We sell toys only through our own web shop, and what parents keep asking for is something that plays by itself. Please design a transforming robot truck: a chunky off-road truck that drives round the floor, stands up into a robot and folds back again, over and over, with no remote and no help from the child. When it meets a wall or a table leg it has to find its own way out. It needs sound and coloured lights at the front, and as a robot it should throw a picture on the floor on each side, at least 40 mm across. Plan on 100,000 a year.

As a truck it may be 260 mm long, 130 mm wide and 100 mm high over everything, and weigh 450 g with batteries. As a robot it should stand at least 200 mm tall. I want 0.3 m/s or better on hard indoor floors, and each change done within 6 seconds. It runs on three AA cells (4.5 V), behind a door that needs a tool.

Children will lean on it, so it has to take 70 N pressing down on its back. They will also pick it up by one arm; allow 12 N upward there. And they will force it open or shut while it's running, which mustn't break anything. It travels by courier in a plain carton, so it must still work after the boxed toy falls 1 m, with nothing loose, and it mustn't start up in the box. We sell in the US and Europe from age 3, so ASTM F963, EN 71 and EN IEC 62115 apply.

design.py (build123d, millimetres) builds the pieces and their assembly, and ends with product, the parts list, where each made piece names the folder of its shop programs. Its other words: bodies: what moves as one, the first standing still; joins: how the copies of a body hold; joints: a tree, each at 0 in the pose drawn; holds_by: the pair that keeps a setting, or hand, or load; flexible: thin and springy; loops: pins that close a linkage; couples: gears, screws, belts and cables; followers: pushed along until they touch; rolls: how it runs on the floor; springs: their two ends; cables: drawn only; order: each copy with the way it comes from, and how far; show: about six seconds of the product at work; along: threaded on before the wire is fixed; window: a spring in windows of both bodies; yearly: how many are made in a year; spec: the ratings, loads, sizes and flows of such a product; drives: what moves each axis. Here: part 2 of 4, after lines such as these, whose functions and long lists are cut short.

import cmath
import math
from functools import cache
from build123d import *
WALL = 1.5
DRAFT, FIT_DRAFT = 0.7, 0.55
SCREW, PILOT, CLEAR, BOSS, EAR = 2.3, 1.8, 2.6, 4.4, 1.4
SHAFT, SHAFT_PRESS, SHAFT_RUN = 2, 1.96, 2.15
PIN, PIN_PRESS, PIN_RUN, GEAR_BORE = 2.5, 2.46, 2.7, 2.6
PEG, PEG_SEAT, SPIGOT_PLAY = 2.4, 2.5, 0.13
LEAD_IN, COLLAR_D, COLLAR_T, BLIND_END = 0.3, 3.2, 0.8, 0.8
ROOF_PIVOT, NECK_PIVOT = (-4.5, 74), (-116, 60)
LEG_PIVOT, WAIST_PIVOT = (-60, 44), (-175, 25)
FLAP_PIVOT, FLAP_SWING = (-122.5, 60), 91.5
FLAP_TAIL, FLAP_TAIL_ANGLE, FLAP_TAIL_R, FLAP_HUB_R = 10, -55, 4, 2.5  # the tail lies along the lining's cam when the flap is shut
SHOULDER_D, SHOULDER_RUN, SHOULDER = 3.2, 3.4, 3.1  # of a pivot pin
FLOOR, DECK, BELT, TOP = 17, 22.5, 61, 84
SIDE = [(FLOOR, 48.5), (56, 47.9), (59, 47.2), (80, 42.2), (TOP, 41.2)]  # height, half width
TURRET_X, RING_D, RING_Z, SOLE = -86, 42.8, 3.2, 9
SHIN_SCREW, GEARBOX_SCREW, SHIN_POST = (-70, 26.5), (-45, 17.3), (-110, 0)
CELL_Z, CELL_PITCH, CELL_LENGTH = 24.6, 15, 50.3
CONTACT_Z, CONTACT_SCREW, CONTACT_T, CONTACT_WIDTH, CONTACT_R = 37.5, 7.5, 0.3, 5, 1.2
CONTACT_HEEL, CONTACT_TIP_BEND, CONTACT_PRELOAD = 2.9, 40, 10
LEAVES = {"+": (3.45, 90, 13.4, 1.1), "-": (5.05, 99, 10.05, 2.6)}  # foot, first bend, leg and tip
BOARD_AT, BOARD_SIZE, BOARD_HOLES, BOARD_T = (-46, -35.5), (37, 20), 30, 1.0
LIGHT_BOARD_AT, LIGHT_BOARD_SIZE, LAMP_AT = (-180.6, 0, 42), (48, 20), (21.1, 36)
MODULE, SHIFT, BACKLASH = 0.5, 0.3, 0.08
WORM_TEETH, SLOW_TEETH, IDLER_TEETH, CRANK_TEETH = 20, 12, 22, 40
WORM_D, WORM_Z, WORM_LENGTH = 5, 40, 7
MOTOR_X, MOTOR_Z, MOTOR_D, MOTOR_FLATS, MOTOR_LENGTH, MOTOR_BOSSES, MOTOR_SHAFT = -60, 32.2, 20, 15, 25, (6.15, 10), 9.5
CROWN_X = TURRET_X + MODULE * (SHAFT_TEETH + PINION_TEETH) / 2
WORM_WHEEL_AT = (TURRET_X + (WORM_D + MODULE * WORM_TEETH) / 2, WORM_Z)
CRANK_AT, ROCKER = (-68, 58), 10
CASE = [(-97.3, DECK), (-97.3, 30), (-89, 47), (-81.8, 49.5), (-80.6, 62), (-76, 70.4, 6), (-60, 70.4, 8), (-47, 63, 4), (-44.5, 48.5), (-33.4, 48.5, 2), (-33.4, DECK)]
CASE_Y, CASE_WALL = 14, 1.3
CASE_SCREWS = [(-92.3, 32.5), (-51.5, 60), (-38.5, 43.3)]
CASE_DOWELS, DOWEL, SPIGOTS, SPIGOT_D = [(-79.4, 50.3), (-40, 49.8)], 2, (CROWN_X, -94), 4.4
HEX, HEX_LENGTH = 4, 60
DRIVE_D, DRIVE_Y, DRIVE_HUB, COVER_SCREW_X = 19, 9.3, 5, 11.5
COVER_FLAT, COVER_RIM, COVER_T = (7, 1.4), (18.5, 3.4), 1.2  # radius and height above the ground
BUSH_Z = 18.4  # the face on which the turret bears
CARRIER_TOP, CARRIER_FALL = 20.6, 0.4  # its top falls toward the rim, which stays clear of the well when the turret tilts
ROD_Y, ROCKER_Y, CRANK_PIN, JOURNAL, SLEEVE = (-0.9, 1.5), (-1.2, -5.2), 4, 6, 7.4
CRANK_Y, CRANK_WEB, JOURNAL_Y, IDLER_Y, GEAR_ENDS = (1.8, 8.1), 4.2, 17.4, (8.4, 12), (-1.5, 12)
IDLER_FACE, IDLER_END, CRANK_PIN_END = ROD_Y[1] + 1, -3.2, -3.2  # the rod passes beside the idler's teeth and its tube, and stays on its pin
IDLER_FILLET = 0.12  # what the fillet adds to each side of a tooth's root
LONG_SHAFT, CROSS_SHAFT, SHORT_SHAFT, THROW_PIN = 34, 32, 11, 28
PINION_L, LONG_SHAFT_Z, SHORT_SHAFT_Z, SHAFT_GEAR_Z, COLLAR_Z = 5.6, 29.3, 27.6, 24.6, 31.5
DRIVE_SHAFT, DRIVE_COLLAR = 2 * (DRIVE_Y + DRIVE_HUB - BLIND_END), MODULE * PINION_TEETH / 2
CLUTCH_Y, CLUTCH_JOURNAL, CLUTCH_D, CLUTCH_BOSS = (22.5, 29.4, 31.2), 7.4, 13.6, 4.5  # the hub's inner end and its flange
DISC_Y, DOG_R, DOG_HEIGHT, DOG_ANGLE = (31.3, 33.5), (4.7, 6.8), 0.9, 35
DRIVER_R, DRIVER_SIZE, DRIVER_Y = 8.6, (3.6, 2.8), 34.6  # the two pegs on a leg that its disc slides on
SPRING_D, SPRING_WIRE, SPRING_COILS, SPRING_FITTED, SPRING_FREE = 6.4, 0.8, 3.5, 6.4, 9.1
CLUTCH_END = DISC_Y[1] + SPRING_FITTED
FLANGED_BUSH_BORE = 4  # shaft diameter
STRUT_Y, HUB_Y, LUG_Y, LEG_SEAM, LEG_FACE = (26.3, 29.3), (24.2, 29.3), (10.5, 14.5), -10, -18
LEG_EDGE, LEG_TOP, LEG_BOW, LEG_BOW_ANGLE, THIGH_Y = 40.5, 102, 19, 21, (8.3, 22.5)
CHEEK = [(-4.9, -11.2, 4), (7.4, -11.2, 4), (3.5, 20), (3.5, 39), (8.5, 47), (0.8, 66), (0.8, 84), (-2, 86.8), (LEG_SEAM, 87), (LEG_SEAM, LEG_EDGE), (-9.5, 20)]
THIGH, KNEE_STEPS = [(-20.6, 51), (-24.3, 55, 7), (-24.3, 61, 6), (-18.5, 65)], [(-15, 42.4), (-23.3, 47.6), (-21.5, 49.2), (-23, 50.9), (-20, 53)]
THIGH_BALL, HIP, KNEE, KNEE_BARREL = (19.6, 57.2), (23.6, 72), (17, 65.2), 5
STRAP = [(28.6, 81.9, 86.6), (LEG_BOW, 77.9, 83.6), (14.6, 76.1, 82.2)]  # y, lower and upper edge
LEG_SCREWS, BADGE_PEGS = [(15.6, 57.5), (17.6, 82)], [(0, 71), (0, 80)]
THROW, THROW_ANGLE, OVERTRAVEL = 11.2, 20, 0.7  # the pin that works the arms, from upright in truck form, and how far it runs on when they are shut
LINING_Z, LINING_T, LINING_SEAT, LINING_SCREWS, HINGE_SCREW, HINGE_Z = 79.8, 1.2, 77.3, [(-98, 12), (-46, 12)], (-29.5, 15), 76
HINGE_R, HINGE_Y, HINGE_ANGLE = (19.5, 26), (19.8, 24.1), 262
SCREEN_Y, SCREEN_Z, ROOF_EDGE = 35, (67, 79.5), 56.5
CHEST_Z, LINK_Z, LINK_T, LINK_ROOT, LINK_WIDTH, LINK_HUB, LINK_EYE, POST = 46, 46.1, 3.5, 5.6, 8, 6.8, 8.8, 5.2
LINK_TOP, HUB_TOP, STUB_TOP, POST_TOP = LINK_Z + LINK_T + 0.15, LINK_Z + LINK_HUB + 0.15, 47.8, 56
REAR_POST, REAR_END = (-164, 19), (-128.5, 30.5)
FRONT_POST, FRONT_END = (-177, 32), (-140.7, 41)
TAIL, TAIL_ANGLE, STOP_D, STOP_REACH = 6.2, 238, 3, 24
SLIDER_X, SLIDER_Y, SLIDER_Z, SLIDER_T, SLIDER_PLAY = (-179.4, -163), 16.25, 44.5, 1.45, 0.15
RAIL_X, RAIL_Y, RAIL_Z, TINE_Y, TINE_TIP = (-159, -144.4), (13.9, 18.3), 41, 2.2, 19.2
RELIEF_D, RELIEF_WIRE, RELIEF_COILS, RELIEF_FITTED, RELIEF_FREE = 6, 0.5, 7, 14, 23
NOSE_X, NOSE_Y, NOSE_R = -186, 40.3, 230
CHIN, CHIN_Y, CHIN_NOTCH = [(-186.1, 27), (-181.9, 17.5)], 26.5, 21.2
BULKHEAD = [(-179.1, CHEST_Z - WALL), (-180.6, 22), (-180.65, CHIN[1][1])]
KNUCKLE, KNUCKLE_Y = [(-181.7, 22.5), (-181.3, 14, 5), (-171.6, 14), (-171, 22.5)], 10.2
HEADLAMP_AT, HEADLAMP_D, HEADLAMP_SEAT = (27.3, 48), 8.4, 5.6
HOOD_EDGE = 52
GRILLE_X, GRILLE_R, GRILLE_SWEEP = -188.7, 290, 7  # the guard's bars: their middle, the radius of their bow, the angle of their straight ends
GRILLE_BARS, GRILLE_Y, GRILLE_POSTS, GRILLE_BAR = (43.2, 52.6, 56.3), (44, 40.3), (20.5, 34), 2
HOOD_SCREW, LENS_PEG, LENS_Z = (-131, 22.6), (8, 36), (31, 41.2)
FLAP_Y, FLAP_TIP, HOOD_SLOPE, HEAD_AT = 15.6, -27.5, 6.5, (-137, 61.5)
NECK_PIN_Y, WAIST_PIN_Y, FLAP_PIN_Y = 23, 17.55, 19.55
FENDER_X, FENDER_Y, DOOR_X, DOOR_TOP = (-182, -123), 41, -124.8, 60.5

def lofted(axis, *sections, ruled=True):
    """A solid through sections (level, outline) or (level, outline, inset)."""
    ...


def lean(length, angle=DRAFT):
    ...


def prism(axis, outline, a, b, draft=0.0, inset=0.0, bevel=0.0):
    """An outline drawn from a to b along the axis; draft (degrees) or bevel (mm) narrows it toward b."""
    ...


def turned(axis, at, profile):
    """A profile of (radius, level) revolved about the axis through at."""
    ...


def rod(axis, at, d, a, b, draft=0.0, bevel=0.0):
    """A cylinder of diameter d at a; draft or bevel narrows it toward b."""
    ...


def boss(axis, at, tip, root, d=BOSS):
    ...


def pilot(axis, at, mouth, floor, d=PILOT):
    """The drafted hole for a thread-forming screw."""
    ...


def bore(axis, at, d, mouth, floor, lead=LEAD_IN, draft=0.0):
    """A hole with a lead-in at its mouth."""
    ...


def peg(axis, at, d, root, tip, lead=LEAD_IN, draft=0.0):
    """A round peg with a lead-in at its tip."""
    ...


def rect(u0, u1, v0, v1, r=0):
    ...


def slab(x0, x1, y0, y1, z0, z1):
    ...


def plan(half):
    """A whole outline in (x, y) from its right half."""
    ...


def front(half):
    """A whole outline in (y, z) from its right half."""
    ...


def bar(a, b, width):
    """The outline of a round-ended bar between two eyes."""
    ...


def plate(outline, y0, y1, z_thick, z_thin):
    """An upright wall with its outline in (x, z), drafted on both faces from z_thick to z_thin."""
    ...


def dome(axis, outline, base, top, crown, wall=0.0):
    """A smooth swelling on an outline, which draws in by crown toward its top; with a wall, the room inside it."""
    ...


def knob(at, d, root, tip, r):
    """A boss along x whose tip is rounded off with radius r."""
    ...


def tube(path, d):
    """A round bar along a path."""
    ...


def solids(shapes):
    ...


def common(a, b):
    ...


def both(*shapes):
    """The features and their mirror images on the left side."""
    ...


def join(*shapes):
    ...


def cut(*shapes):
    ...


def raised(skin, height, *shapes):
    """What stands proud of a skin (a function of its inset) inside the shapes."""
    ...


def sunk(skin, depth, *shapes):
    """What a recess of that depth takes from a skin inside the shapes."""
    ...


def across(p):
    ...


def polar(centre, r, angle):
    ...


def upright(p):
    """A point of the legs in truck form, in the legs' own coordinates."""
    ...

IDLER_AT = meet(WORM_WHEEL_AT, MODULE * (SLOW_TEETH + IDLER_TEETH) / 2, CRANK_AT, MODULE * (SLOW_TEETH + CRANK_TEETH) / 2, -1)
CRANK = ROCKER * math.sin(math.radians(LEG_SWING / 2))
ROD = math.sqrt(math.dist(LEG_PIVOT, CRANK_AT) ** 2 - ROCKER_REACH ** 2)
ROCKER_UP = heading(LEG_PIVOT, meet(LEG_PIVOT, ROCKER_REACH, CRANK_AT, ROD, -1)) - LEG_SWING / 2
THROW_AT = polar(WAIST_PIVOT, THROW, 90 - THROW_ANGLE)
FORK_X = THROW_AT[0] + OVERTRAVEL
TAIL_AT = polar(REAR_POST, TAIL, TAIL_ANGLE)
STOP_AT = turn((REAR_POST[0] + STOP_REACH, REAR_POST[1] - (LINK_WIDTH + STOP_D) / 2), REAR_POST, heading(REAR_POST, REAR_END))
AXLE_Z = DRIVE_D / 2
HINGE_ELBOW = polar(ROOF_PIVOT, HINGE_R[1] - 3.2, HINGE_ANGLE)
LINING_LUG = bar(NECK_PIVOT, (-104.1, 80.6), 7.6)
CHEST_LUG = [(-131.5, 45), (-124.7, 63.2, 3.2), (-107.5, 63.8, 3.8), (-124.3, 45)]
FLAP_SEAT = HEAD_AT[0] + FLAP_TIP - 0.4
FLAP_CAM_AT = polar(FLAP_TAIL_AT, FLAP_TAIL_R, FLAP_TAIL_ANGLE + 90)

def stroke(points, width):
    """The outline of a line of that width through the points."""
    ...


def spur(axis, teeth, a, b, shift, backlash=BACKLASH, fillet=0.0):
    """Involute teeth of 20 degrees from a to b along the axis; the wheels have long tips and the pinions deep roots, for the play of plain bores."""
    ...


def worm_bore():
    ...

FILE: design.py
def make_worm():
    """Its sleeve stops on the shaft's collar."""
    lead, r = math.pi * MODULE, WORM_D / 2
    gap = lambda radius: lead / 4 + (radius - r) * math.tan(math.radians(20))
    section = Face(Wire.make_polygon([(radius, 0, side * gap(radius)) for radius, side in ((r - 0.6, -1), (r + 0.6, -1), (r + 0.6, 1), (r - 0.6, 1))]))
    groove = Solid.sweep(section, Wire([Edge.make_helix(lead, lead, r)]), is_frenet=True)
    with BuildPart() as worm:
        join(rod("z", (0, 0), WORM_D + 0.9, -WORM_LENGTH / 2, WORM_LENGTH / 2).rotate(Axis.Z, 37))
        for k in range(-3, 3):
            add(groove.translate((0, 0, k * lead)), mode=Mode.SUBTRACT, clean=False)
        join(rod("z", (0, 0), 3.7, COLLAR_Z + COLLAR_T - WORM_Z, 0.5 - WORM_LENGTH / 2))
        cut(worm_bore())
    return worm.part


def make_worm_wheel():
    """With its pinion; it runs free on its pin."""
    shoulder = IDLER_Y[0] - 0.4
    with BuildPart() as gear:
        join(spur("y", WORM_TEETH, -1.25, 1.25, 0), rod("y", (0, 0), 7.8, 1, shoulder, 1.5), spur("y", SLOW_TEETH, shoulder, IDLER_Y[1], SHIFT), rod("y", (0, 0), 4.6, *GEAR_ENDS))
        cut(bore("y", (0, 0), GEAR_BORE, GEAR_ENDS[1], -2))
    return gear.part


def coil(d, wire, length):
    with BuildPart() as spring:
        Cylinder(d / 2, length, align=(Align.CENTER, Align.CENTER, Align.MIN))
        Hole(d / 2 - wire)
    return spring.part


def make_idler_gear():
    """The rod's eye swings past its hub."""
    with BuildPart() as gear:
        join(spur("y", SLOW_TEETH, IDLER_FACE, IDLER_Y[0] + 0.1, SHIFT, fillet=IDLER_FILLET), spur("y", IDLER_TEETH, *IDLER_Y, -SHIFT, fillet=IDLER_FILLET))
        join(rod("y", (0, 0), 4.5, IDLER_FACE, IDLER_END, DRAFT))
        cut(bore("y", (0, 0), GEAR_BORE, GEAR_ENDS[1], IDLER_END), rod("y", (0, 0), GEAR_BORE, IDLER_FACE, IDLER_END, -FIT_DRAFT))
    return gear.part


def make_crank_gear():
    """Cupped, so that its bearing reaches in close to the rod."""
    with BuildPart() as gear:
        join(spur("y", CRANK_TEETH, *CRANK_Y, -SHIFT), peg("y", (CRANK, 0), CRANK_PIN, 3, CRANK_PIN_END))
        cut(rod("y", (0, 0), 15, CRANK_Y[1] + 1, CRANK_WEB, 1))
        join(rod("y", (0, 0), JOURNAL, CRANK_WEB, JOURNAL_Y + 0.2, 0.6))
        cut(pilot("y", (0, 0), 18, 11), rod("y", (0, 0), 2.8, CRANK_Y[0] - 1, 9.5, 1))
    return gear.part


def make_rod():
    with BuildPart() as link:
        join(prism("y", rect(0, ROD, -1.9, 1.9), *ROD_Y), [rod("y", (x, 0), CRANK_PIN + 3, *ROD_Y) for x in (0, ROD)])
        cut([rod("y", (x, 0), CRANK_PIN + 0.15, -2, 3) for x in (0, ROD)])
    return link.part


def hexagon(flats, corner=30):
    return [polar((0, 0), flats / math.sqrt(3), corner + a) for a in range(0, 360, 60)]


def make_rocker():
    """Drawn as it stands when the legs are upright."""
    eye, (face, back) = polar((0, 0), ROCKER, ROCKER_UP), ROCKER_Y
    with BuildPart() as rocker:
        join(prism("y", bar((0, 0), eye, 7), face, back, DRAFT), peg("y", eye, CRANK_PIN, face - 1, ROD_Y[1]))
        join(turned("y", (0, 0), [(0, -CASE_Y), (3.2, -CASE_Y), (3.5, 0.3 - CASE_Y), (3.5, -12.4), (SLEEVE / 2, -12.4), (SLEEVE / 2 + 0.15, face), (SLEEVE / 2, 12.4), (3.5, 12.4), (3.5, CASE_Y - 0.3), (3.2, CASE_Y), (0, CASE_Y)]))
        cut(prism("y", hexagon(HEX + 0.04), -6, 6), both(turned("y", (0, 0), [(0, 4.8), (1.9, 4.8), (2.42, 5.8), (2.52, 15), (0, 15)])))  # a funnel at each end of the hexagon
    return rocker.part


def hex_profile(r):
    end = HEX_LENGTH / 2
    return [(0, -end), (1.6, -end), (r, r - 1.6 - end), (r, end + 1.6 - r), (1.6, end), (0, end)]


def make_hex_shaft():
    """Pointed at both ends; its axis is z."""
    with BuildPart() as shaft:
        join(common(prism("z", hexagon(HEX, 0), -HEX_LENGTH, HEX_LENGTH), turned("z", (0, 0), hex_profile(2.5))))
    return shaft.part


def shaft_profile(length, collar=None, d=SHAFT):
    """Pointed at both ends, with a collar from that level up."""
    r, end = d / 2, length / 2
    middle = [] if collar is None else [(r, collar), (COLLAR_D / 2, collar), (COLLAR_D / 2, collar + COLLAR_T), (r, collar + COLLAR_T)]
    return [(0, -end), (r - 0.2, -end), (r, -end + 0.3), *middle, (r, end - 0.3), (r - 0.2, end), (0, end)]


UPRIGHT_PROFILE, DRIVE_PROFILE = shaft_profile(LONG_SHAFT, COLLAR_Z - LONG_SHAFT_Z), shaft_profile(DRIVE_SHAFT, DRIVE_COLLAR)
CROSS_PROFILE, CROWN_PROFILE = shaft_profile(CROSS_SHAFT, d=PIN), shaft_profile(SHORT_SHAFT)
THROW_PROFILE = [*shaft_profile(THROW_PIN)[:3], (SHAFT / 2, THROW_PIN / 2 - COLLAR_T), (COLLAR_D / 2, THROW_PIN / 2 - COLLAR_T), (COLLAR_D / 2, THROW_PIN / 2), (0, THROW_PIN / 2)]


def shaft(profile):
    with BuildPart() as wire:
        join(turned("z", (0, 0), profile))
    return wire.part


def make_upright_shaft():
    return shaft(UPRIGHT_PROFILE)


def make_drive_shaft():
    return shaft(DRIVE_PROFILE)


def make_cross_shaft():
    return shaft(CROSS_PROFILE)


def make_crown_pin():
    return shaft(CROWN_PROFILE)


def make_throw_pin():
    return shaft(THROW_PROFILE)


# Overload clutches, drawn as the right one. The hub is fast on the hexagon shaft and the leg turns on it; the disc slides on the leg's pegs.
# The spring gives 18 N, and 23 N as the dogs ride out; the two slip at 0.33 N m together (0.25 to 0.46 for friction 0.1 to 0.3, greased), either way and in every pose; the lift asks 0.17.
# Legs that were forced out of step run against their stop and click back into it.

def dogs(play=0.0):
    """Six ramped dogs on the hub's flange, or with play their grooves."""
    (inner, outer), root, tip = DOG_R, CLUTCH_Y[2] - 0.1, CLUTCH_Y[2] + DOG_HEIGHT + 5 * play
    half = lambda y: 0.4 + play + (CLUTCH_Y[2] + DOG_HEIGHT - y) / math.tan(math.radians(DOG_ANGLE))
    ridge = prism("x", [(root, -half(root)), (tip, -half(tip)), (tip, half(tip)), (root, half(root))], inner - 10 * play, outer + 20 * play - 0.3)
    return [ridge.rotate(Axis.Y, a) for a in range(0, 360, 60)]


def drivers(y0, y1, play=0.0, draft=0.0):
    """The two pegs on a leg, or with play the windows in the disc."""
    width, depth = DRIVER_SIZE
    return [prism("y", rect(-width / 2, width / 2, s * DRIVER_R - depth / 2, s * DRIVER_R + depth / 2, 0.6), y0, y1, draft, -play) for s in (1, -1)]


def make_clutch_hub():
    end, flange, face = CLUTCH_Y
    with BuildPart() as hub:
        join(peg("y", (0, 0), CLUTCH_JOURNAL, flange, end), rod("y", (0, 0), CLUTCH_D, flange, face), peg("y", (0, 0), CLUTCH_BOSS, face, CLUTCH_END, 0.2, FIT_DRAFT), dogs())
        cut(prism("y", hexagon(HEX - 0.06), end - 1, HEX_LENGTH / 2), rod("y", (0, 0), 5.2, end - 0.1, end + 0.7, bevel=0.8), pilot("y", (0, 0), CLUTCH_END + 1, face + 1))
    return hub.part


def make_clutch_disc():
    with BuildPart() as disc:
        join(rod("y", (0, 0), CLUTCH_D + 1.4, *DISC_Y), prism("y", rect(-3.8, 3.8, -DRIVER_R - 1.4, DRIVER_R + 1.4, 1), *DISC_Y))
        cut(dogs(0.02), drivers(DISC_Y[0] - 1, DISC_Y[1] + 1, 0.05), bore("y", (0, 0), CLUTCH_BOSS + 0.15, DISC_Y[0], DISC_Y[1] + 1))
    return disc.part


def make_clutch_spring():
    return coil(SPRING_D, SPRING_WIRE, SPRING_FITTED)


# Gearbox: two halves that meet on y = 0

def seam_seats():
    """Seats that the two halves close round: the upright shaft, open above for an anvil when its pinion is pressed on; crown pin; the motor's bearings and its terminals."""
    return [rod("z", (TURRET_X, 0), SHAFT_RUN, 22, 56), rod("z", (CROWN_X, 0), SHAFT + 0.02, SHORT_SHAFT_Z - SHORT_SHAFT / 2 - 0.1, SHORT_SHAFT_Z + SHORT_SHAFT / 2 + 0.1),
            rod("x", (0, MOTOR_Z), MOTOR_BOSSES[0] + 0.15, -63, -50), rod("x", (0, MOTOR_Z), MOTOR_BOSSES[1] + 0.15, -37, -32), prism("y", rect(-36, -32, MOTOR_Z - 2.4, MOTOR_Z + 2.4), -1, 8, 4)]


def gearbox_half():
    """What both halves have, drawn as the right one."""
    inside = CASE_Y - CASE_WALL
    rib = lambda x0, x1, z0, z1: prism("y", rect(x0, x1, z0, z1), inside + 0.5, 0, 0.6)
    x, y = GEARBOX_SCREW
    join(prism("y", CASE, 0, CASE_Y, DRAFT))
    cut(prism("y", CASE, -1, inside, DRAFT, CASE_WALL))
    join(rib(-88.6, -83.4, 43.8, 46.9), rib(CROWN_X - 2.3, CROWN_X + 2.3, 30.95, 34.1), rib(MOTOR_X - 1.6, MOTOR_X, 23, 37.5), rib(-44, -42.4, 23, 42.5))
    join([rod("y", p, 5.4, inside, CROSS_SHAFT / 2 + 1.2, 1) for p in (WORM_WHEEL_AT, IDLER_AT)], prism("y", rect(x - 3.2, x + 3.2, DECK, DECK + EAR), inside + 0.5, y + 2.4, 0.6))
    # lugs for the dowels across the seam; half of each spigot that locates the case over the turret
    join(boss("y", CASE_DOWELS[0], 0, inside + 0.5, 4), rod("y", CASE_DOWELS[1], 4.4, 0, 5, 1), [common(peg("z", (x, 0), SPIGOT_D, DECK + 0.6, DECK - 1.4), slab(-100, 0, 0, 5, 0, 30)) for x in SPIGOTS])
    cut(seam_seats())
    cut(common(rod("x", (0, MOTOR_Z), MOTOR_D + 0.2, -45, -41), slab(-45, -41, -11, 11, MOTOR_Z - MOTOR_FLATS / 2 - 0.1, MOTOR_Z + MOTOR_FLATS / 2 + 0.1)))
    cut(bore("y", LEG_PIVOT, 7.2, inside, 15, 0.1), prism("z", bar((x, y), (x, y + 5), CLEAR), 22, 25))


def motor_window():
    """It lets the motor lie back from its seat, so that its pinion slides along its axis into the crown's teeth; the left half then holds the motor forward."""
    return prism("y", rect(-36, -32, MOTOR_Z - MOTOR_FLATS / 2 - 0.8, MOTOR_Z + MOTOR_FLATS / 2 + 0.8), -1, MOTOR_D / 2 + 0.2, 4)


def make_gearbox_right():
    with BuildPart() as case:
        gearbox_half()
        # the crank's bearing, ribbed outside against the rod's pull
        web = prism("z", [(3.5, 13.5), (3.5, JOURNAL_Y), (5, JOURNAL_Y), (11.5, 14.4), (11.5, 13.5)], -0.6, 0.6)
        join(boss("y", CRANK_AT, JOURNAL_Y, 13, 8.6), [web.rotate(Axis.Y, a).translate(across(CRANK_AT)) for a in range(0, 360, 45)])
        join(boss("y", CRANK_AT, CRANK_WEB + 0.2, 13, 8.6), [boss("y", p, CASE_WALL - CASE_Y + 0.05, 13, 4) for p in CASE_SCREWS], [peg("y", p, DOWEL, 0, -2.5, 0.5) for p in CASE_DOWELS])
        cut(rod("y", CRANK_AT, JOURNAL + 0.15, CRANK_WEB, 19, 0.6), [[pilot("y", p, -13, -3), rod("y", p, 1.9, 2, 15, -DRAFT)] for p in CASE_SCREWS])
        # thrust bosses keep the gears' faces, and their gates, off the wall
        join([boss("y", p, GEAR_ENDS[1] + 0.2, 13, 4.6) for p in (WORM_WHEEL_AT, IDLER_AT)])
        cut([bore("y", p, PIN_PRESS, GEAR_ENDS[1] + 0.2, CROSS_SHAFT / 2) for p in (WORM_WHEEL_AT, IDLER_AT)], motor_window())
    return case.part


def make_gearbox_left():
    with BuildPart() as case:
        gearbox_half()
        # tubes that keep the gears in their place and funnel their pins into the seats
        tubes, seat = [(WORM_WHEEL_AT, 0.2 - GEAR_ENDS[0]), (IDLER_AT, 0.2 - IDLER_END)], CASE_Y - CASE_WALL
        join([boss("y", p, mouth, seat + 0.5, 5.4) for p, mouth in tubes])
        cut([turned("y", p, [(0, 1), (1.75, 1), (1.75, mouth), (PIN / 2 + 0.04, seat - 2), (PIN / 2 + 0.04, 18), (0, 18)]) for p, mouth in tubes], [bore("y", p, DOWEL + SPIGOT_PLAY, 0, 3) for p in CASE_DOWELS])
        cut([[rod("y", p, CLEAR, 12, 15), rod("y", p, 4.3, CASE_Y - CASE_WALL, -1, -1)] for p in CASE_SCREWS])
        mirror(about=Plane.XZ, mode=Mode.REPLACE)
    return case.part


# Turret, about its own axis

def make_turret_carrier():
    spigot, rim = FLANGED_BUSH_BORE / 2 - 0.08, COVER_RIM[1] + COVER_T
    with BuildPart() as carrier:
        join(turned("z", (0, 0), [(17.3, rim), (18.6, rim), (18.4, 11), (15.8, CARRIER_TOP - CARRIER_FALL), (5.4, CARRIER_TOP), (5.2, BUSH_Z), (spigot, BUSH_Z), (spigot, DECK - 0.5), (spigot - LEAD_IN, DECK - 0.2), (0, DECK - 0.2),
                                  (0, 17.3), (6.3, 17.3), (6.4, 19.4), (14.7, 19.4), (17.15, 11)]))
        join(both(prism("z", rect(-4, 4, 7.3, 9.1), 20, AXLE_Z, 0.6)), [boss("z", (s * COVER_SCREW_X, 0), 6.5, 20) for s in (1, -1)])
        cut(rod("z", (0, 0), SHAFT_RUN, 17, 23), rod("y", (0, AXLE_Z), SHAFT_RUN, -10, 10), [pilot("z", (s * COVER_SCREW_X, 0), 6, 17.5) for s in (1, -1)])
    return carrier.part


def dish(lift=0.0):
    """All that lies above the cover's underside, raised by lift."""
    (flat, low), (rim, high) = COVER_FLAT, COVER_RIM
    return turned("z", (0, 0), [(0, low + lift), (flat, low + lift), (rim - 1.3 * lift, high + lift), (rim + 1, high + lift), (rim + 1, 20), (0, 20)])


def make_turret_cover():
    screws = [(s * COVER_SCREW_X, 0) for s in (1, -1)]
    with BuildPart() as cover:
        join(rod("z", (0, 0), 2 * COVER_RIM[0], 0, COVER_RIM[1] + COVER_T).cut(dish(COVER_T)))
        join(both(prism("z", rect(-4, 4, 7.3, 8.9), 2, AXLE_Z, 0.6)), [rod("z", p, 7.6, 2, 6.5, 2) for p in screws])
        add(dish(), mode=Mode.INTERSECT)
        cut(both(slab(-8.6, 8.6, DRIVE_Y - 0.3, DRIVE_Y + 4.4, 1, 5)), rod("y", (0, AXLE_Z), SHAFT_RUN, -10, 10))
        cut([[rod("z", p, 5.2, 1, 5.2, 2), rod("z", p, CLEAR, 5, 7)] for p in screws])
    return cover.part


def make_drive_wheel():
    with BuildPart() as wheel:
        join(turned("z", (0, 0), [(0, 0), (8, 0), (8, 1), (7, 1), (7, 3.7), (6.7, 4), (5.6, 4), (5.5, 1.5), (2.5, 1.5), (2.4, DRIVE_HUB), (0, DRIVE_HUB)]))
        cut(bore("z", (0, 0), SHAFT_PRESS, 0, DRIVE_HUB - BLIND_END))
    return wheel.part


def make_drive_tyre():
    r = DRIVE_D / 2
    with BuildPart() as tyre:
        join(turned("z", (0, 0), [(6.8, 1), (r - 0.4, 1), (r, 1.5), (r, 3.5), (r - 0.4, 4), (6.8, 4)]))
    return tyre.part


# Cell contacts: the foot lies on z = 0 with its screw hole at the origin, the leaf hangs toward -x

def contact_leaf(y, pole):
    """A sprung minus leaf, or a plus tab that lies against a rib, with its share of the foot."""
    t, r, second, (foot, first, leg, lip) = CONTACT_T, CONTACT_R, CONTACT_TIP_BEND, LEAVES[pole]
    reach = lambda angle: (r + t / 2) * math.tan(math.radians(angle / 2))
    start = (CONTACT_HEEL, t / 2)
    knee = (-foot - reach(first), t / 2)
    nose = polar(knee, reach(first) + leg + reach(second), 180 + first)
    tip = polar(nose, reach(second) + lip, 180 + first - second)
    band = stroke([start, knee, nose, tip], t)
    radii = {1: r, 2: r + t, 5: r, 6: r + t}
    return prism("y", [(*p, radii[k]) if k in radii else p for k, p in enumerate(band)], y - CONTACT_WIDTH / 2, y + CONTACT_WIDTH / 2)


def leaf_places(poles):
    """The y of each leaf, with its pole."""
    return [((k - (len(poles) - 1) / 2) * CELL_PITCH, pole) for k, pole in enumerate(poles)]


def cell_contact(poles):
    span = (len(poles) - 1) * CELL_PITCH / 2 + 1
    with BuildPart() as contact:
        join([contact_leaf(*place) for place in leaf_places(poles)], slab(-CONTACT_HEEL, CONTACT_HEEL, -span, span, 0, CONTACT_T))
        cut(rod("z", (0, 0), CLEAR, -1, 1))
    return contact.part


def make_plus_contact():
    return cell_contact("+")


def make_end_contact():
    return cell_contact("-")


def make_bridge_contact():
    return cell_contact("+-")


def make_rear_bridge_contact():
    return cell_contact("-+")


def make_main_board():
    length, width = BOARD_SIZE
    with BuildPart() as board:
        with BuildSketch():
            Rectangle(length, width)
            with GridLocations(BOARD_HOLES, 0, 2, 1):
                Circle(CLEAR / 2, mode=Mode.SUBTRACT)
        extrude(amount=BOARD_T)
    return board.part


def make_light_board():
    with BuildPart() as board:
        with BuildSketch():
            Rectangle(*LIGHT_BOARD_SIZE)
        extrude(amount=BOARD_T)
    return board.part


# Legs

LEG_OUTLINE = front([(25.4, LEG_EDGE), (26, 46), (27.6, 49), (27.6, 69), (26.4, 76), (27.3, 81.5), (26.8, 86.8), (20.6, 87.6), (20.6, 92), (23.3, 93), (23.8, LEG_TOP)])
SHOULDER_PAD = [(21, 96), (26, 98.2), (26, LEG_TOP), (21, LEG_TOP)]
SHIELD = front([(0, 63.5), (5.5, 67), (7.5, 73), (12, 77), (12, 81), (6.5, 85.3)])


def leg_gap(foot):
    """The outline of the gap between the thighs."""
    return front([(THIGH_Y[0], foot), (THIGH_Y[0], 59), (6.3, 62.5)])


def face_x(y):
    """Where the front of the torso lies: flat in the middle, swept back at the sides."""
    return LEG_FACE + lean(max(y - LEG_BOW, 0), LEG_BOW_ANGLE)


def bow(inset=0.0):
    """All that lies behind the front of the torso."""
    return prism("z", plan([(LEG_FACE, LEG_BOW), (face_x(45), 45), (20, 45)]), 25, 125, inset=inset)


@cache
def torso(inset=0.0):
    above_knees = prism("y", [(5, 30), (-10.5, 30), (LEG_FACE - 3, 60), (LEG_FACE - 3, 110), (5, 110)], -40, 40, inset=inset)
    return common(common(prism("x", LEG_OUTLINE, LEG_SEAM + (inset > 0), LEG_FACE - 1, 2, inset), bow(inset)), above_knees)

def thigh(inset=0.0):
    """The right thigh: a barrel with a ball for its outer flank."""
    back = LEG_SEAM + (inset > 0)
    barrel = common(prism("y", [(0, 48), *THIGH, (0, 66.5)], 0, 30, inset=inset), prism("x", rect(THIGH_Y[0] - 0.4, THIGH_Y[1], 40, 70), back, -26, 2, inset))
    return [barrel, knob(THIGH_BALL, 15 - 2 * inset, back, -23.2 + inset, 6.9 - inset)]


def breast(inset=0.0):
    return dome("x", [(10, 91.6, 3.5), (22.4, 93.4, 3), (23, 101.6, 3.5), (10.2, 101.6, 3.5)], -15.2 + inset / 2, -22, 3.2, inset)


def leg_holes():
    """For the clutch hubs and the waist pins, and for the throw pin, which is pressed into the right lug up to its head and only lies in the left."""
    waist, throw, head = upright(WAIST_PIVOT), upright(THROW_AT), THROW_PIN / 2 - COLLAR_T
    shared = [bore("y", (0, 0), CLUTCH_JOURNAL + 0.15, HUB_Y[1] - 0.2, HUB_Y[0] - 0.1), bore("y", waist, PIN_PRESS, LUG_Y[1] - 0.05, LUG_Y[0], 0.2)]
    right = [rod("y", throw, COLLAR_D + 0.2, head, LUG_Y[1] + 1), bore("y", throw, SHAFT - 0.03, head, LUG_Y[0], 0.2)]
    return shared + right, [hole.mirror(Plane.XZ) for hole in shared] + [rod("y", throw, SHAFT + 0.05, -LUG_Y[1] - 1, -LUG_Y[0])]


def make_leg_frame():
    waist, throw, seam = upright(WAIST_PIVOT), upright(THROW_AT), LEG_SEAM
    lug = [(seam, 78), (seam, LEG_TOP + 0.2), (-20, LEG_TOP + 0.4), (waist[0] - 4.6, waist[1] + 4, 4), (seam, waist[1] + 4.2), (throw[0] + 3, throw[1] + 2.4, 2.5), (throw[0] + 2.6, 97), (seam + 3, 92), (seam + 2, 78.2)]

    def rib(outline, y0, y1):
        """A wall that is drafted both ways from the seam."""
        return common(prism("y", outline, y0 - 1, y1 + 1), lofted("x", *((x, rect(y0, y1, -20, 130), lean(x - seam)) for x in (-25, seam, 12))))
    with BuildPart() as frame:
        join(prism("x", LEG_OUTLINE, seam, seam + WALL), both(prism("x", SHOULDER_PAD, seam, seam + WALL), slab(seam, seam + WALL, 25, 27, LEG_EDGE, 86.5), rib(CHEEK, *STRUT_Y), rib(lug, *LUG_Y)))
        join(both(common(rib(CHEEK, *HUB_Y), prism("x", rect(20, 35, -6.2, 6.2), -10, 10, DRAFT)), drivers(STRUT_Y[1] - 1, DRIVER_Y, draft=0.6)))
        # the rounded inner walls of the thighs, and the bar between the knees
        join(both(rib([(seam, 45), (0, 54, 9), (0.5, 63.5, 5), (seam, 66)], THIGH_Y[0], THIGH_Y[0] + 1.8)), prism("x", rect(-26.5, 26.5, 43.5, 46.5), seam, seam + 3.5, 2))
        cut(prism("x", leg_gap(46.5), seam - 1, seam + 4), both([prism("x", [(STRUT_Y[1] - 0.9, z), (30, z - 1), (30, z + 4.5)], seam - 1, 10, -DRAFT) for z in (45, 50, 55, 60, 65, 74)]))
        cut(prism("x", rect(-7.5, 7.5, 67, 89, 2), seam - 1, seam + 3))  # room for the face when it is folded in
        cut(*leg_holes(), both([rod("x", p, CLEAR, seam - 1, seam + 3) for p in LEG_SCREWS]))
    return frame.part


def make_leg_shell():
    face, seam, (inner, outer), (_, knee_z) = LEG_FACE, LEG_SEAM, THIGH_Y, KNEE

    def barrel(y0, y1, d, x):
        """A roller across the knee, carried back to the seam."""
        return common(prism("y", [(0, knee_z - d / 2 - 0.3), (x, knee_z - d / 2, d / 2 - 0.1), (x, knee_z + d / 2, d / 2 - 0.1), (0, knee_z + d / 2 + 0.3)], 0, 40), prism("x", rect(y0, y1, 50, 80), seam, -25, 2))

    def hose(*points):
        return tube(Wire([Edge.make_three_point_arc(*((face - 0.1, y, z) for y, z in points))]), 2.6)
    knuckle_end = lambda inset: barrel(25.5 + inset, 30.3 - inset, 6.2 - 2 * inset, -18.9 + inset)
    with BuildPart() as shell:
        join(torso(), both(thigh(), breast(), prism("x", SHOULDER_PAD, seam, -16.8, 3)))
        # knee steps across each thigh, the lip under them, and the armour round the flank
        join(both(common(prism("y", [(seam, 42.5), *KNEE_STEPS, (seam, 54)], 0, 30), prism("x", rect(2, outer - 0.6, 40, 60), seam, -26, 5)),
                  lofted("x", (-12.5, rect(2, 25, LEG_EDGE + 0.15, 46.5)), (-19.3, rect(2, 21.5, LEG_EDGE + 0.3, LEG_EDGE + 1.1))), prism("x", [(20, 46.6), (27, 48.6), (27, 53.5), (21, 51)], -12, -19.4, bevel=1.1)))
        # knee barrels with their rings and fluted ends, hips, hip plates and hoses
        join(both(barrel(inner + 1, 27, KNEE_BARREL, -20), knuckle_end(0), knob(KNEE, 5.4, face, -22, 0.8), knob(HIP, 8.8, seam, -18.8, 1.4)))
        join(both(raised(bow, 1.2, prism("x", [(25.4, 80), (18, 76.9), (13.4, 71.4), (18.5, 73), (25.4, 76.8)], -13, -22, 3)), hose((20.4, 71), (14.5, 69), (9.2, 69)), hose((11.5, 91.7), (14.6, 89.5), (19.6, 89.4)),
                  knob((20.2, 89.5), 3.2, seam, face - 1.2, 1.2)))
        belly = lambda inset: common(prism("x", front([(7.6, 93.2), (9.6, LEG_TOP - 0.4)]), face + 2 + inset, -23, 3, inset), prism("y", [(-10, 90), (face + 0.4, 90), (face - 3.4, 104), (-10, 104)], -12, 12, inset=inset))
        join(belly(0))
        # hollow, but for the walls of the gap between the thighs and the screw bosses
        in_steps = common(prism("y", [(0, 44), (-15, 44.6), (-20.4, 47.8), (-19.6, 54), (0, 54)], 0, 30), prism("x", rect(inner, outer - 2.2, 40, 60), seam + 1, -26, 5))
        kept = solids([prism("x", leg_gap(30), seam + 2, -26, -2, 0.1 - WALL), both([boss("x", p, seam + 2, -26, 4.2) for p in LEG_SCREWS])])
        cut([room.cut(*kept) for room in solids([torso(WALL), belly(WALL), both(thigh(WALL), breast(WALL), in_steps, knob(HIP, 8.8 - 2 * WALL, seam + 1, -17, 0.5))])])
        cut(prism("x", leg_gap(30), seam + 1, -26, -2), both([pilot("x", p, seam + 1, x) for p, x in zip(LEG_SCREWS, (-22, face + 1.1))]), [rod("x", p, PEG_SEAT, face - 1, face + 2) for p in BADGE_PEGS])
        # rings, the slot in the belly plate, seams on the thighs, and flutes
        cut(both(turned("x", HIP, [(1.5, -18.3), (2.4, -18.3), (2.6, -20), (1.3, -20)]), rod("x", KNEE, 2.8, -20.9, -23, -8)), prism("x", front([(3, 97), (4, 99.4)]), -19, -25).cut(belly(0.5)))
        cut(both(sunk(lambda depth: thigh(depth)[0], 0.3, slab(-26, -22.5, 17.3, 17.8, 57, 61.5), slab(-26, -22.5, 9.6, 21, 59.3, 59.8)),
                 sunk(knuckle_end, 0.45, [slab(-20, -16.8, 27.3, 29.4, knee_z + z - 0.3, knee_z + z + 0.3) for z in (-1.8, -0.6, 0.6, 1.8)])))
    return shell.part


def make_belt():
    rings, (end, low, high), plate_x = [(y, 89.4) for y in (-6.9, 0, 6.9)], STRAP[0], LEG_FACE - WALL
    hook = [(17.3, 77.2), (15.6, 82.5), (10, 82.5), (6, 76), (5.6, 70.6), (11.8, 71)]

    def station(y, z0, z1):
        x = face_x(y)
        return y, [(x, z0), (x - 1.9, z0 + 0.1), (x - 3.2, z0 + 1.2), (x - 3.2, z1 - 1.2), (x - 1.9, z1 - 0.1), (x, z1)]
    with BuildPart() as belt:
        join(prism("x", front([(5, 68), (8, 72), (12, 78), (12, 82), (9, 84), (9, 88)]), LEG_FACE, plate_x), [knob(p, 6.7, LEG_FACE, LEG_FACE - 3.6, 1) for p in rings])
        # two heavy straps, hooked beside the badge, whose ends wrap round the hips
        join(both(common(lofted("y", *(station(*s) for s in STRAP)), prism("x", rect(0, end, 60, 100), face_x(end), -25, 6)), lofted("x", (LEG_FACE, hook), (LEG_FACE - 2.5, hook, 0.1), (LEG_FACE - 4, hook, 1.1))))
        join(both(prism("x", [(27.35, low), (end, low), (end, high), (26.9, high)], face_x(end) - 0.7, LEG_SEAM - 0.2, 1)))
        cut(prism("x", SHIELD, plate_x, -25, -2, -0.15))
        cut([turned("x", p, [(1.1, LEG_FACE - 2.6), (2.1, LEG_FACE - 2.6), (2.3, LEG_FACE - 4), (0.9, LEG_FACE - 4)]) for p in rings], [rod("x", p, PEG + 0.2, LEG_FACE - 3, LEG_FACE + 1) for p in BADGE_PEGS])
    return belt.part


def make_badge():
    back = LEG_FACE - WALL
    with BuildPart() as badge:
        join(lofted("x", (back, SHIELD), (back - 1.7, SHIELD), (back - 4, SHIELD, 1.8)), prism("x", front([(0, 67), (3.2, 70), (5, 82.5)]), back - 3, back - 5.6, bevel=1.2))
        join([rod("x", p, PEG, back - 1, LEG_FACE + 2.2) for p in BADGE_PEGS])
    return badge.part


# Roof

def roof_plan(z, y):
    """The roof's outline at height z, where its half width is y."""
    x = -120.5 + (z - ROOF_EDGE) * 0.24
    return plan([(x - 8, 0, 170), (x, y, 3.5), (-15, y)])


@cache
def canopy(inset=0.0):
    """The skin of the roof, with the bowed windscreen frame."""
    levels = [(z, roof_plan(z, y), inset) for z, y in [(55, 47.8), *SIDE[2:]]]
    skin = lofted("z", *levels[:-1], (TOP - inset, *levels[-1][1:]))
    return skin.fillet(2.4 - max(inset, -0.2), [e for e in skin.faces().sort_by(Axis.Z)[-1].edges() if e.center().X < -30]) if inset < 2 else skin


def screen(inset=0.0):
    return prism("x", front([(SCREEN_Y, SCREEN_Z[0], 1.5), (SCREEN_Y + 0.3, SCREEN_Z[1], 1.5)]), -145, -107, inset=inset)


def scuttle():
    """The room for the hood under the windscreen."""
    return prism("z", rect(-150, -111, -41.5, 41.5), 50, 64.8, 4)


def make_roof():
    side = lambda outline: prism("y", outline, 38, 52)
    windows = [[(-60.5, 60, 1), (-28, 60, 1), (-28, 75, 1), (-60.5, 75, 1)], [(-112.5, 60, 1), (-72, 60, 1), (-72, 75, 1), (-107, 75, 1)]]
    bosses = [(p, LINING_SEAT) for p in LINING_SCREWS] + [(HINGE_SCREW, HINGE_Z + EAR)]
    with BuildPart() as roof:
        join(canopy())
        join(raised(canopy, 0.5, both(common(prism("y", windows[1], 38, 52, inset=-1.6), slab(-120, -60, 30, 55, DOOR_TOP + 0.3, 80)), prism("y", windows[0], 38, 52, inset=-1.6), side(rect(-106, -24, 78, 79.4)))))
        # rails, ribs, the lamp bar, sun roof and marker lamps
        join(both(prism("z", rect(-76, -24, 31.5, 34.5, 1), 83, 85.6, 8)), [prism("z", rect(-74, -25, y - 3.5, y + 3.5, 1), 83, 84.6) for y in range(-24, 25, 12)])
        join(prism("z", rect(-81.5, -78.5, -35, 35, 1), 83, 88, 4), both([prism("z", rect(-83, -79, y - 4, y + 4, 1.2), 83, 90, 5) for y in (9, 27)]))
        join(prism("z", rect(-104, -89, -22, 22, 2), 83, 84.7), [prism("z", rect(-111.5, -106.5, y - 2.2, y + 2.2, 1.2), 83, 86, 10) for y in (-24, -8, 0, 8, 24)])
        cut(canopy(WALL), slab(-135, -10, -55, 55, 50, ROOF_EDGE), prism("y", [(-22.9, 50), (-23.4, 90), (-10, 90), (-10, 50)], -55, 55), scuttle(), screen())
        cut(sunk(canopy, 0.4, both([side(w) for w in windows], side(rect(-66.7, -65.7, 57, 77)))))
        join(both([boss("z", p, z, TOP - 1) for p, z in bosses], prism("z", rect(-34.3, -24.7, HINGE_SCREW[1] - 0.65, HINGE_SCREW[1] + 0.65), TOP - 1, HINGE_Z + EAR, DRAFT)))
        cut(both([pilot("z", p, z - 1, TOP - 1.1) for p, z in bosses]))
    return roof.part


def make_windscreen():
    with BuildPart() as pane:
        join(common(screen(0.15), canopy(0.1)).cut(canopy(WALL + 0.5)))
        join(common(screen(-1.5), canopy(WALL)))
        cut(canopy(WALL + 1.1))
    return pane.part


def lining_cam():
    """The outline of the two ribs whose slanted feet lift the flap by its tails."""
    return [(-108.7, LINING_Z + 0.8), (*polar(FLAP_CAM_AT, -2.5, FLAP_TAIL_ANGLE), 2), (*polar(FLAP_CAM_AT, 12, FLAP_TAIL_ANGLE), 0.8), (-100, LINING_Z + 0.8)]


def make_lining():
    with BuildPart() as lining:
        join(prism("z", rect(-108.8, -39.5, -39, 39, 2), LINING_Z, LINING_Z + LINING_T))
        join(both([prism("z", rect(-106, -41.5, y, y + 6), LINING_Z + 0.5, LINING_Z - 0.6) for y in (1, 17, 25, 32.2)], [rod("z", p, 7.7, LINING_Z + 0.5, 76, 3) for p in LINING_SCREWS]))
        join(both(plate(LINING_LUG, 20.2, NECK_PIN_Y + 0.1, LINING_Z + 0.8, 54), plate(lining_cam(), 12.9, 15.5, LINING_Z + 0.8, 44)))
        cut(both([[rod("z", p, 4.8, LINING_SEAT, 82, -2), rod("z", p, CLEAR, 75, 79)] for p in LINING_SCREWS], rod("y", NECK_PIVOT, SHOULDER_RUN, 19, 25)))
    return lining.part


def hinge_spoke(y0, y1):
    return prism("y", bar(ROOF_PIVOT, HINGE_ELBOW, 6.2), y0, y1)


def hinge_throat():
    """The room behind the bar, whose face leans 4 degrees."""
    x, z = ROOF_PIVOT[0] - HINGE_R[0], ROOF_PIVOT[1]
    return prism("y", [(x, z), (x + 5, z), (x + 5, z + 16), (x - lean(16, 4), z + 16)], -50, 50)


def make_roof_hinge():
    """Two curved arms on one bar; they swing round the rear body's roof edge."""
    (inner, outer), (x, z) = HINGE_R, ROOF_PIVOT
    with BuildPart() as hinge:
        curve = common(turned("y", ROOF_PIVOT, [(inner, 18), (outer, 18), (outer, 26), (inner, 26)]), prism("y", [(x, z), (x - 40, z), (x - 40, z - 40), polar(ROOF_PIVOT, 40, HINGE_ANGLE)], 18, 26))
        taper = lofted("z", (45, rect(-40, 10, *HINGE_Y), lean(z - 45)), (z, rect(-40, 10, *HINGE_Y)), (80, rect(-40, 10, *HINGE_Y)))
        join(both(common(curve, taper), common(hinge_spoke(18, 26), taper), slab(x - outer, x - inner, *HINGE_Y, z, HINGE_Z + EAR), rod("y", ROOF_PIVOT, 4, 22, 28)))
        join(slab(-34.5, x - inner, -HINGE_Y[1], HINGE_Y[1], HINGE_Z, HINGE_Z + EAR))
        cut(both(rod("z", HINGE_SCREW, CLEAR, 75, 79)), hinge_throat())
    return hinge.part


# Chest

def nose(x, back, half=NOSE_Y + 6):
    """A plan outline whose front is bowed like the nose, through x on the middle plane."""
    sweep = 0.17
    tip = x - NOSE_R * (math.hypot(1, sweep) - 1)
    return plan([(tip, 0, NOSE_R), (tip + sweep * half, half), (back, half)])


def hood_z(x):
    """The height of the hood's flat middle."""
    return HEAD_AT[1] + WALL + (x - HEAD_AT[0]) * math.tan(math.radians(HOOD_SLOPE))


@cache
def bonnet(inset=0.0):
    def station(x, z):
        return x, front([(NOSE_Y + 0.2, 40), (NOSE_Y - 0.3, z - 2, 2.5), (24, z, 30)]), inset
    skin = lofted("x", station(-190, 53), station(-176, 57.4), station(-165, hood_z(-165)), station(-120, hood_z(-120)))
    return common(skin, lofted("z", (45, nose(NOSE_X - 0.2, -110), inset), (53, nose(NOSE_X, -110), inset), (68, nose(NOSE_X + 8, -110), inset)))


def make_hood():
    keeper = [(-183.5, 60), (-183.2, 52.1), (-180.4, 52.1), (-180.3, CHEST_Z + 0.2), (-171.2, CHEST_Z + 0.2), (-171, 60)]
    with BuildPart() as hood:
        join(bonnet())
        join(raised(bonnet, 0.7, [slab(x, x + 1.6, -15, 15, 50, 70) for x in range(-179, -165, 3)], both(prism("z", [(-172, 24), (-150, 22), (-146, 33), (-168, 33)], 50, 70))))
        cut(bonnet(WALL), slab(-195, -105, -45, 45, 35, HOOD_EDGE), slab(-125, -105, -45, 45, 35, 70))
        # the flap's opening with the ledge it shuts on; screw bosses and ribs that hold the slider and the board
        cut(prism("z", rect(FLAP_SEAT, -115, -FLAP_Y - 0.4, FLAP_Y + 0.4, 3.2), 50, 70))
        join(prism("y", [(FLAP_SEAT + x, hood_z(FLAP_SEAT + x) - drop) for x, drop in ((-2, 1.2), (-0.2, 1.2), (-0.2, WALL), (2, WALL), (2, 2.8), (-2, 2.8))], -11, 11))
        keepers = [plate(keeper, 14.5, 16.1, 60, CHEST_Z), prism("z", rect(RAIL_X[0] + 6.5, RAIL_X[1] + 8, FLAP_Y + 0.7, RAIL_Y[1]), 66, CHEST_Z + 0.1, 0.6)]
        # the upper part of each front link's post, and a socket for the top of each rear one
        posts = [peg("z", FRONT_POST, POST, HUB_TOP, STUB_TOP, draft=FIT_DRAFT), boss("z", FRONT_POST, HUB_TOP, 66, POST + 2.2), boss("z", REAR_POST, HUB_TOP, 66, POST + 2.8)]
        join(both([common(feature, bonnet(0.7)) for feature in (boss("z", HOOD_SCREW, CHEST_Z, 66), *keepers, *posts)]))
        cut(both(pilot("z", HOOD_SCREW, CHEST_Z - 1, hood_z(HOOD_SCREW[0]) - 3.4), pilot("z", FRONT_POST, CHEST_Z, 54), bore("z", REAR_POST, POST + SPIGOT_PLAY - 2 * lean(HUB_TOP - CHEST_Z, FIT_DRAFT), HUB_TOP, hood_z(REAR_POST[0]) - WALL - 0.2, draft=FIT_DRAFT)))
    return hood.part


def lamp_window(x0, x1):
    y, z = LAMP_AT
    return prism("x", rect(y - 3.3, y + 3.3, z - 3.5, z + 3.5, 1), x0, x1)


def rail_plan(shoulder):
    """The outline of fork and slider: a plate with a long rail on each side of the head."""
    (nose_x, back), end, (inner, outer) = SLIDER_X, RAIL_X[1], RAIL_Y
    return plan([(nose_x, SLIDER_Y, 1), (shoulder, SLIDER_Y), (shoulder, outer), (end, outer, 1), (end, inner, 1), (back + 6, inner), (back, inner - 6)])


def rail_way():
    """The room in which they slide; the slider's shoulders stop on its steps."""
    (step, end), inner, outer = RAIL_X, SLIDER_Y + SLIDER_PLAY, RAIL_Y[1] + SLIDER_PLAY
    return prism("z", plan([(BULKHEAD[1][0], inner), (step, inner), (step, outer), (end + 8.5, outer)]), RAIL_Z, CHEST_Z + 0.1, -0.5)


def chest_holes():
    """For the neck pin, the flap's pin with its head, the waist pin, and the punch that presses the latter."""
    return [bore("y", NECK_PIVOT, PIN_PRESS, NECK_PIN_Y - SHOULDER, 16.5, 0.2), rod("y", FLAP_PIVOT, SHOULDER_RUN, 16.5, 25), rod("y", FLAP_PIVOT, 4.8, FLAP_PIN_Y - 0.05, 25),
            rod("y", WAIST_PIVOT, SHOULDER_RUN, 14.7, 25), rod("y", WAIST_PIVOT, 5, 24.9, 28)]


def knuckle(inset=0.0):
    """The cup round the waist's pivot; the room inside it is open above and behind."""
    side = [(-180.3, 30), (KNUCKLE[1][0] + inset, KNUCKLE[1][1] + inset, KNUCKLE[1][2] - inset), (-165, KNUCKLE[1][1] + inset), (-165, 30)] if inset else KNUCKLE
    return common(prism("y", side, -12, 12), prism("z", rect(-190, -160, -KNUCKLE_Y, KNUCKLE_Y), KNUCKLE[0][1] + inset, 13, 1, inset))


def headlamp_seat():
    return rod("x", HEADLAMP_AT, HEADLAMP_SEAT, -190, -182.1)


def make_chest_floor():
    under, edge, (chin_top, chin_foot) = CHEST_Z - WALL, BULKHEAD[0][0], CHIN
    deck = [(edge, 16), (edge, 25.2), (-183, 25.2), (-182, 35.5), (-173.5, 35.5, 2), (-169, 26.6), (-163, 26.6), (-158, 25.3), (-124, 25.3), (-124, 16)]
    apron = front([(CHIN_Y - 0.25, chin_foot[1]), (CHIN_Y - 0.2, 21), (32.8, 24.5), (33, 44), (NOSE_Y, 44), (NOSE_Y, HOOD_EDGE - 0.1)])
    face = lambda inset: prism("z", nose(NOSE_X, -170), 15, 55, inset=inset)
    inside = lambda z0, z1: prism("z", nose(NOSE_X, -165), z0, z1, -DRAFT, 2)
    bulkhead = prism("y", [(-190, 60), (edge, 60), *BULKHEAD, (-190, chin_foot[1])], -50, 50)
    with BuildPart() as floor:
        # grille wall, sloping chin, and the pocket for the light board
        join(common(common(prism("x", apron, -190, -170), face(0)), bulkhead))
        cut(prism("y", [(-190, chin_top[1]), chin_top, chin_foot, (-190, chin_foot[1])], -30, 30))
        cut(common(common(prism("z", nose(NOSE_X, -165), CHEST_Z, 20, DRAFT, 2), prism("x", front([(24.5, 20), (24.9, 50)]), -190, -170)), prism("y", [(-190, 60), (-190, 31), (-184.2, 31), BULKHEAD[1], (-160, 22), (-160, 60)], -30, 30)))
        cut(inside(CHEST_Z, 55), both(common(inside(under, 20), prism("x", [(CHIN_Y - 0.2, 20), (CHIN_Y + 0.1, under), (50, under), (50, 20)], -190, -170))))
        # the knuckle that goes on down between the legs' lugs, with its middle rib
        cut(prism("z", rect(-190, -175, -14.7, 14.7), chin_foot[1] - 1, CHIN_NOTCH, DRAFT))
        join(knuckle(), common(prism("y", [(-182.6, 22), (-182.3, 13.2, 5.8), (-173, 13.2), (-172.8, 22)], -3, 3), prism("z", rect(-190, -160, -2.3, 2.3), 22, 13, 1)))
        cut(knuckle(WALL))
        # tow block, skid plate and fog lamps
        slope = lambda depth: prism("y", [(x + depth, z) for x, z in CHIN] + [(-170, chin_foot[1]), (-170, chin_top[1])], -30, 30)
        join(prism("x", rect(-2.5, 2.5, 25, 29.5), -184.5, NOSE_X - 0.8), common(prism("x", front([(13.5, CHIN_NOTCH + 0.4), (10, 24.8)]), -190, -181).cut(slope(0.8)), slope(-0.6)))
        cut(prism("x", rect(-1.3, 1.3, 26.2, 28.4), -190, NOSE_X - 0.1), both(prism("x", [(17.5, 20.4), (24, 20.4), (24, 25.4), (17, 25.4), (16, 22)], -190, -180).cut(slope(0.75), rod("x", (20.6, 23), 2.8, -191, -179))))
        cut(sunk(face, 0.7, [prism("x", rect(y - 1.7, y + 1.7, 44.3, 50.2, 1), -190, -180) for y in (-15.6, -10.4, -5.2, 0, 5.2, 10.4, 15.6)],
                 both(prism("x", rect(34.5, 38.5, 45.3, 49.8), -190, -180))))
        # deck, cheeks, the slider's ledges, the board's guides, link posts and neck lugs
        join(both(prism("z", deck, under, CHEST_Z), plate([*BULKHEAD, (-168.5, chin_foot[1], 5), (-166, 37), (-150, 37.5), (-126, 40.5), (-126, under)], 14.7, WAIST_PIN_Y - 0.05, under, 17),
                  plate([*BULKHEAD, (-168, chin_foot[1], 5), (-163.7, 26, 5), (-163.3, under)], 24.7, CHIN_Y + 0.1, under, 17), plate(CHEST_LUG, 16.5, 20.1, under, 66)))
        join(both(prism("z", [(-184.3, 25.2), (-182.6, 35.3), (-174, 35.3, 2), (-171, 25.2)], under + 0.5, 42.3, DRAFT)))
        join(both(prism("z", [(edge, 16), (edge, 18.1), (RAIL_X[0] - 3.5, 18.1), (RAIL_X[0] - 1.5, 20), (RAIL_X[1] + 10, 20), (RAIL_X[1] + 10, 16)], under + 0.5, RAIL_Z - WALL, DRAFT)))
        cut(rail_way(), prism("z", rect(RAIL_X[1], -123, -16.5, 16.5), under, CHEST_Z + 1))
        join(both(plate([(-184.5, CHEST_Z), (-181.85, CHEST_Z), (-181.65, 32), (-180.5, 32), (-180.4, 37), (-179.2, 37), (-180.2, 21.5), (-182, 21.5), (-184.4, 28)], 14.7, 17.3, 21, CHEST_Z)))
        join(both(prism("z", stroke([(REAR_POST[0], 17.2), (REAR_POST[0] - 5.2, 25.6)], 1.6), under + 0.5, 38, DRAFT)))  # a rib under the rear post, from cheek to cheek
        join(both(peg("z", REAR_POST, POST, CHEST_Z, POST_TOP, 0.5, FIT_DRAFT), peg("z", FRONT_POST, POST, CHEST_Z - 0.5, STUB_TOP), peg("z", STOP_AT, STOP_D, CHEST_Z - 0.5, CHEST_Z + 3)))
        cut(both(pilot("z", REAR_POST, POST_TOP + 1, CHEST_Z + 2), [rod("z", p, CLEAR, 41, 49) for p in (HOOD_SCREW, FRONT_POST)], rod("z", FRONT_POST, 4.8, 41, under),
                 rod("x", LENS_PEG, PEG_SEAT, -190, -183), lamp_window(-190, -182), headlamp_seat()))
        cut(both(chest_holes()))
    return floor.part


def guard_point(y, z):
    """A point in the bowed face through the middle of the guard's bars."""
    sweep = math.radians(GRILLE_SWEEP)
    bowed = min(abs(y), GRILLE_R * math.sin(sweep))
    return Vector(GRILLE_X + GRILLE_R - math.sqrt(GRILLE_R ** 2 - bowed ** 2) + (abs(y) - bowed) * math.tan(sweep), y, z)


def guard_plan(ahead=0.0, half=62):
    """All that lies behind that face, moved ahead."""
    end = guard_point(half, 0).X - ahead
    return plan([(end - half * math.tan(math.radians(GRILLE_SWEEP)), 0, GRILLE_R), (end, half), (-140, half)])


def hoop(level, end, half, r, d):
    """A round bar across the nose at that level, whose ends bend up or down to another."""
    bowed, drop, ease = GRILLE_R * math.sin(math.radians(GRILLE_SWEEP)), math.copysign(r, end - level), 1 - math.sqrt(0.5)
    path = [Edge.make_three_point_arc(*(guard_point(y, level) for y in (-bowed, 0, bowed)))]
    for s in (1, -1):
        bend = [guard_point(s * (half - r * u), level + drop * v) for u, v in ((1, 0), (ease, ease), (0, 1))]
        path += [Edge.make_line(guard_point(s * bowed, level), bend[0]), Edge.make_three_point_arc(*bend), Edge.make_line(bend[2], guard_point(s * half, end))]
    return tube(Wire(path), d)


def make_bumper_lens():
    """The fluted clear bumper, with the guard of round bars and the two headlamps above it."""
    face = lambda x, z0=25, z1=62: prism("z", nose(x, -170), z0, z1)
    (low, middle, top), (wide, narrow), rim = GRILLE_BARS, GRILLE_Y, guard_point(*HEADLAMP_AT).X
    r, seat = HEADLAMP_D / 2, HEADLAMP_SEAT / 2 - 0.25  # the pegs locate it; the lamps' stems have room
    with BuildPart() as lens:
        join(common(prism("x", rect(-33, 33, *LENS_Z, 1), -183, -192, DRAFT), face(NOSE_X - 3.7)), common(prism("x", rect(-31.5, 31.5, 40, low - 0.3), -182, -192), prism("z", guard_plan(0.6), 39, 45)))
        cut(face(NOSE_X), common(prism("x", rect(-31.3, 31.3, 32.5, 39.7), -182, -190, 2), face(NOSE_X - 2.2)))
        cut([prism("x", rect(y - 2.4, y + 2.4, 32.5, 39.7), -195, -180).cut(face(NOSE_X - 3.3)) for y in [-27.9 + 6.2 * k for k in range(10)]])
        join(both(rod("x", LENS_PEG, PEG, -188.6, -183.4)))
        join(hoop(low, middle - 3.5, wide, 2.5, GRILLE_BAR), hoop(middle, middle - 4, wide, 2.5, GRILLE_BAR - 0.1), hoop(top, middle, narrow, 3, GRILLE_BAR - 0.3))
        join(both([rod("z", tuple(guard_point(y, 0)), GRILLE_BAR - 0.6, low, top) for y in GRILLE_POSTS]))
        join(both(turned("x", HEADLAMP_AT, [(0, rim - 1.6), (1.6, rim - 1.45), (3, rim - 1), (r, rim - 0.3), (r, rim + 0.4), (r - 0.1, rim + 2.4), (seat, rim + 2.4), (seat - 0.05, rim + 4.4), (1.55, rim + 4.4), (1.45, rim + 0.3), (0, rim + 0.3)])))
    return lens.part


# Fork and slider lie on each other, greased, with the relief spring half in each. Its 4.9 N of preload swings the arms and, as the fork runs on, holds them shut
# on their stops

def spring_pocket():
    middle = sum(SLIDER_X) / 2
    return rod("x", (0, SLIDER_Z), RELIEF_D + 0.3, middle - RELIEF_FITTED / 2, middle + RELIEF_FITTED / 2)


def spring_plate(side, shoulder):
    """A plate with half of the spring's housing, above (1) or below (-1) the plane on which the two slide."""
    join(prism("z", rail_plan(shoulder), SLIDER_Z, SLIDER_Z + side * SLIDER_T))
    join(common(rod("x", (0, SLIDER_Z), RELIEF_D + 2.4, *SLIDER_X), prism("z", rect(*SLIDER_X, -5, 5), SLIDER_Z, SLIDER_Z + side * 5, 2)))


def make_slider():
    with BuildPart() as slider:
        spring_plate(1, RAIL_X[0])
        cut(spring_pocket(), both(prism("z", bar((TAIL_AT[0], REAR_POST[1] - TAIL - 0.4), (TAIL_AT[0], 20), PEG + 0.15), 43, 47)))
    return slider.part


def fork_slot(y0, y1):
    half, top = SHAFT_RUN / 2, THROW_AT[1] + 0.3 + SHAFT_RUN / 2
    side = [(half + 0.4, 15), (half + 0.4, TINE_TIP), (half, TINE_TIP + 0.6), (half, top, half - 0.05)]
    slot = [(FORK_X + u, *rest) for u, *rest in front(side)]
    return prism("y", slot, y0, y1)


def make_fork():
    x, root, shoulder = FORK_X, SLIDER_Z - 1, RAIL_X[0] + OVERTRAVEL + 0.5
    with BuildPart() as fork:
        spring_plate(-1, shoulder)
        join(both(common(prism("z", rail_plan(shoulder), root, RAIL_Z + 0.05), slab(-190, -130, RAIL_Y[0], 30, 30, 50))))
        join(plate([(x - 4.8, root), (x - 4.5, 36), (x - 2.5, TINE_TIP, 0.4), (x + 2.5, TINE_TIP, 0.4), (x + 4.5, 36), (x + 4.8, root)], -TINE_Y, TINE_Y, root, TINE_TIP - 1))
        cut(spring_pocket(), fork_slot(-3, 3))
    return fork.part


def make_relief_spring():
    return coil(RELIEF_D, RELIEF_WIRE, RELIEF_FITTED)
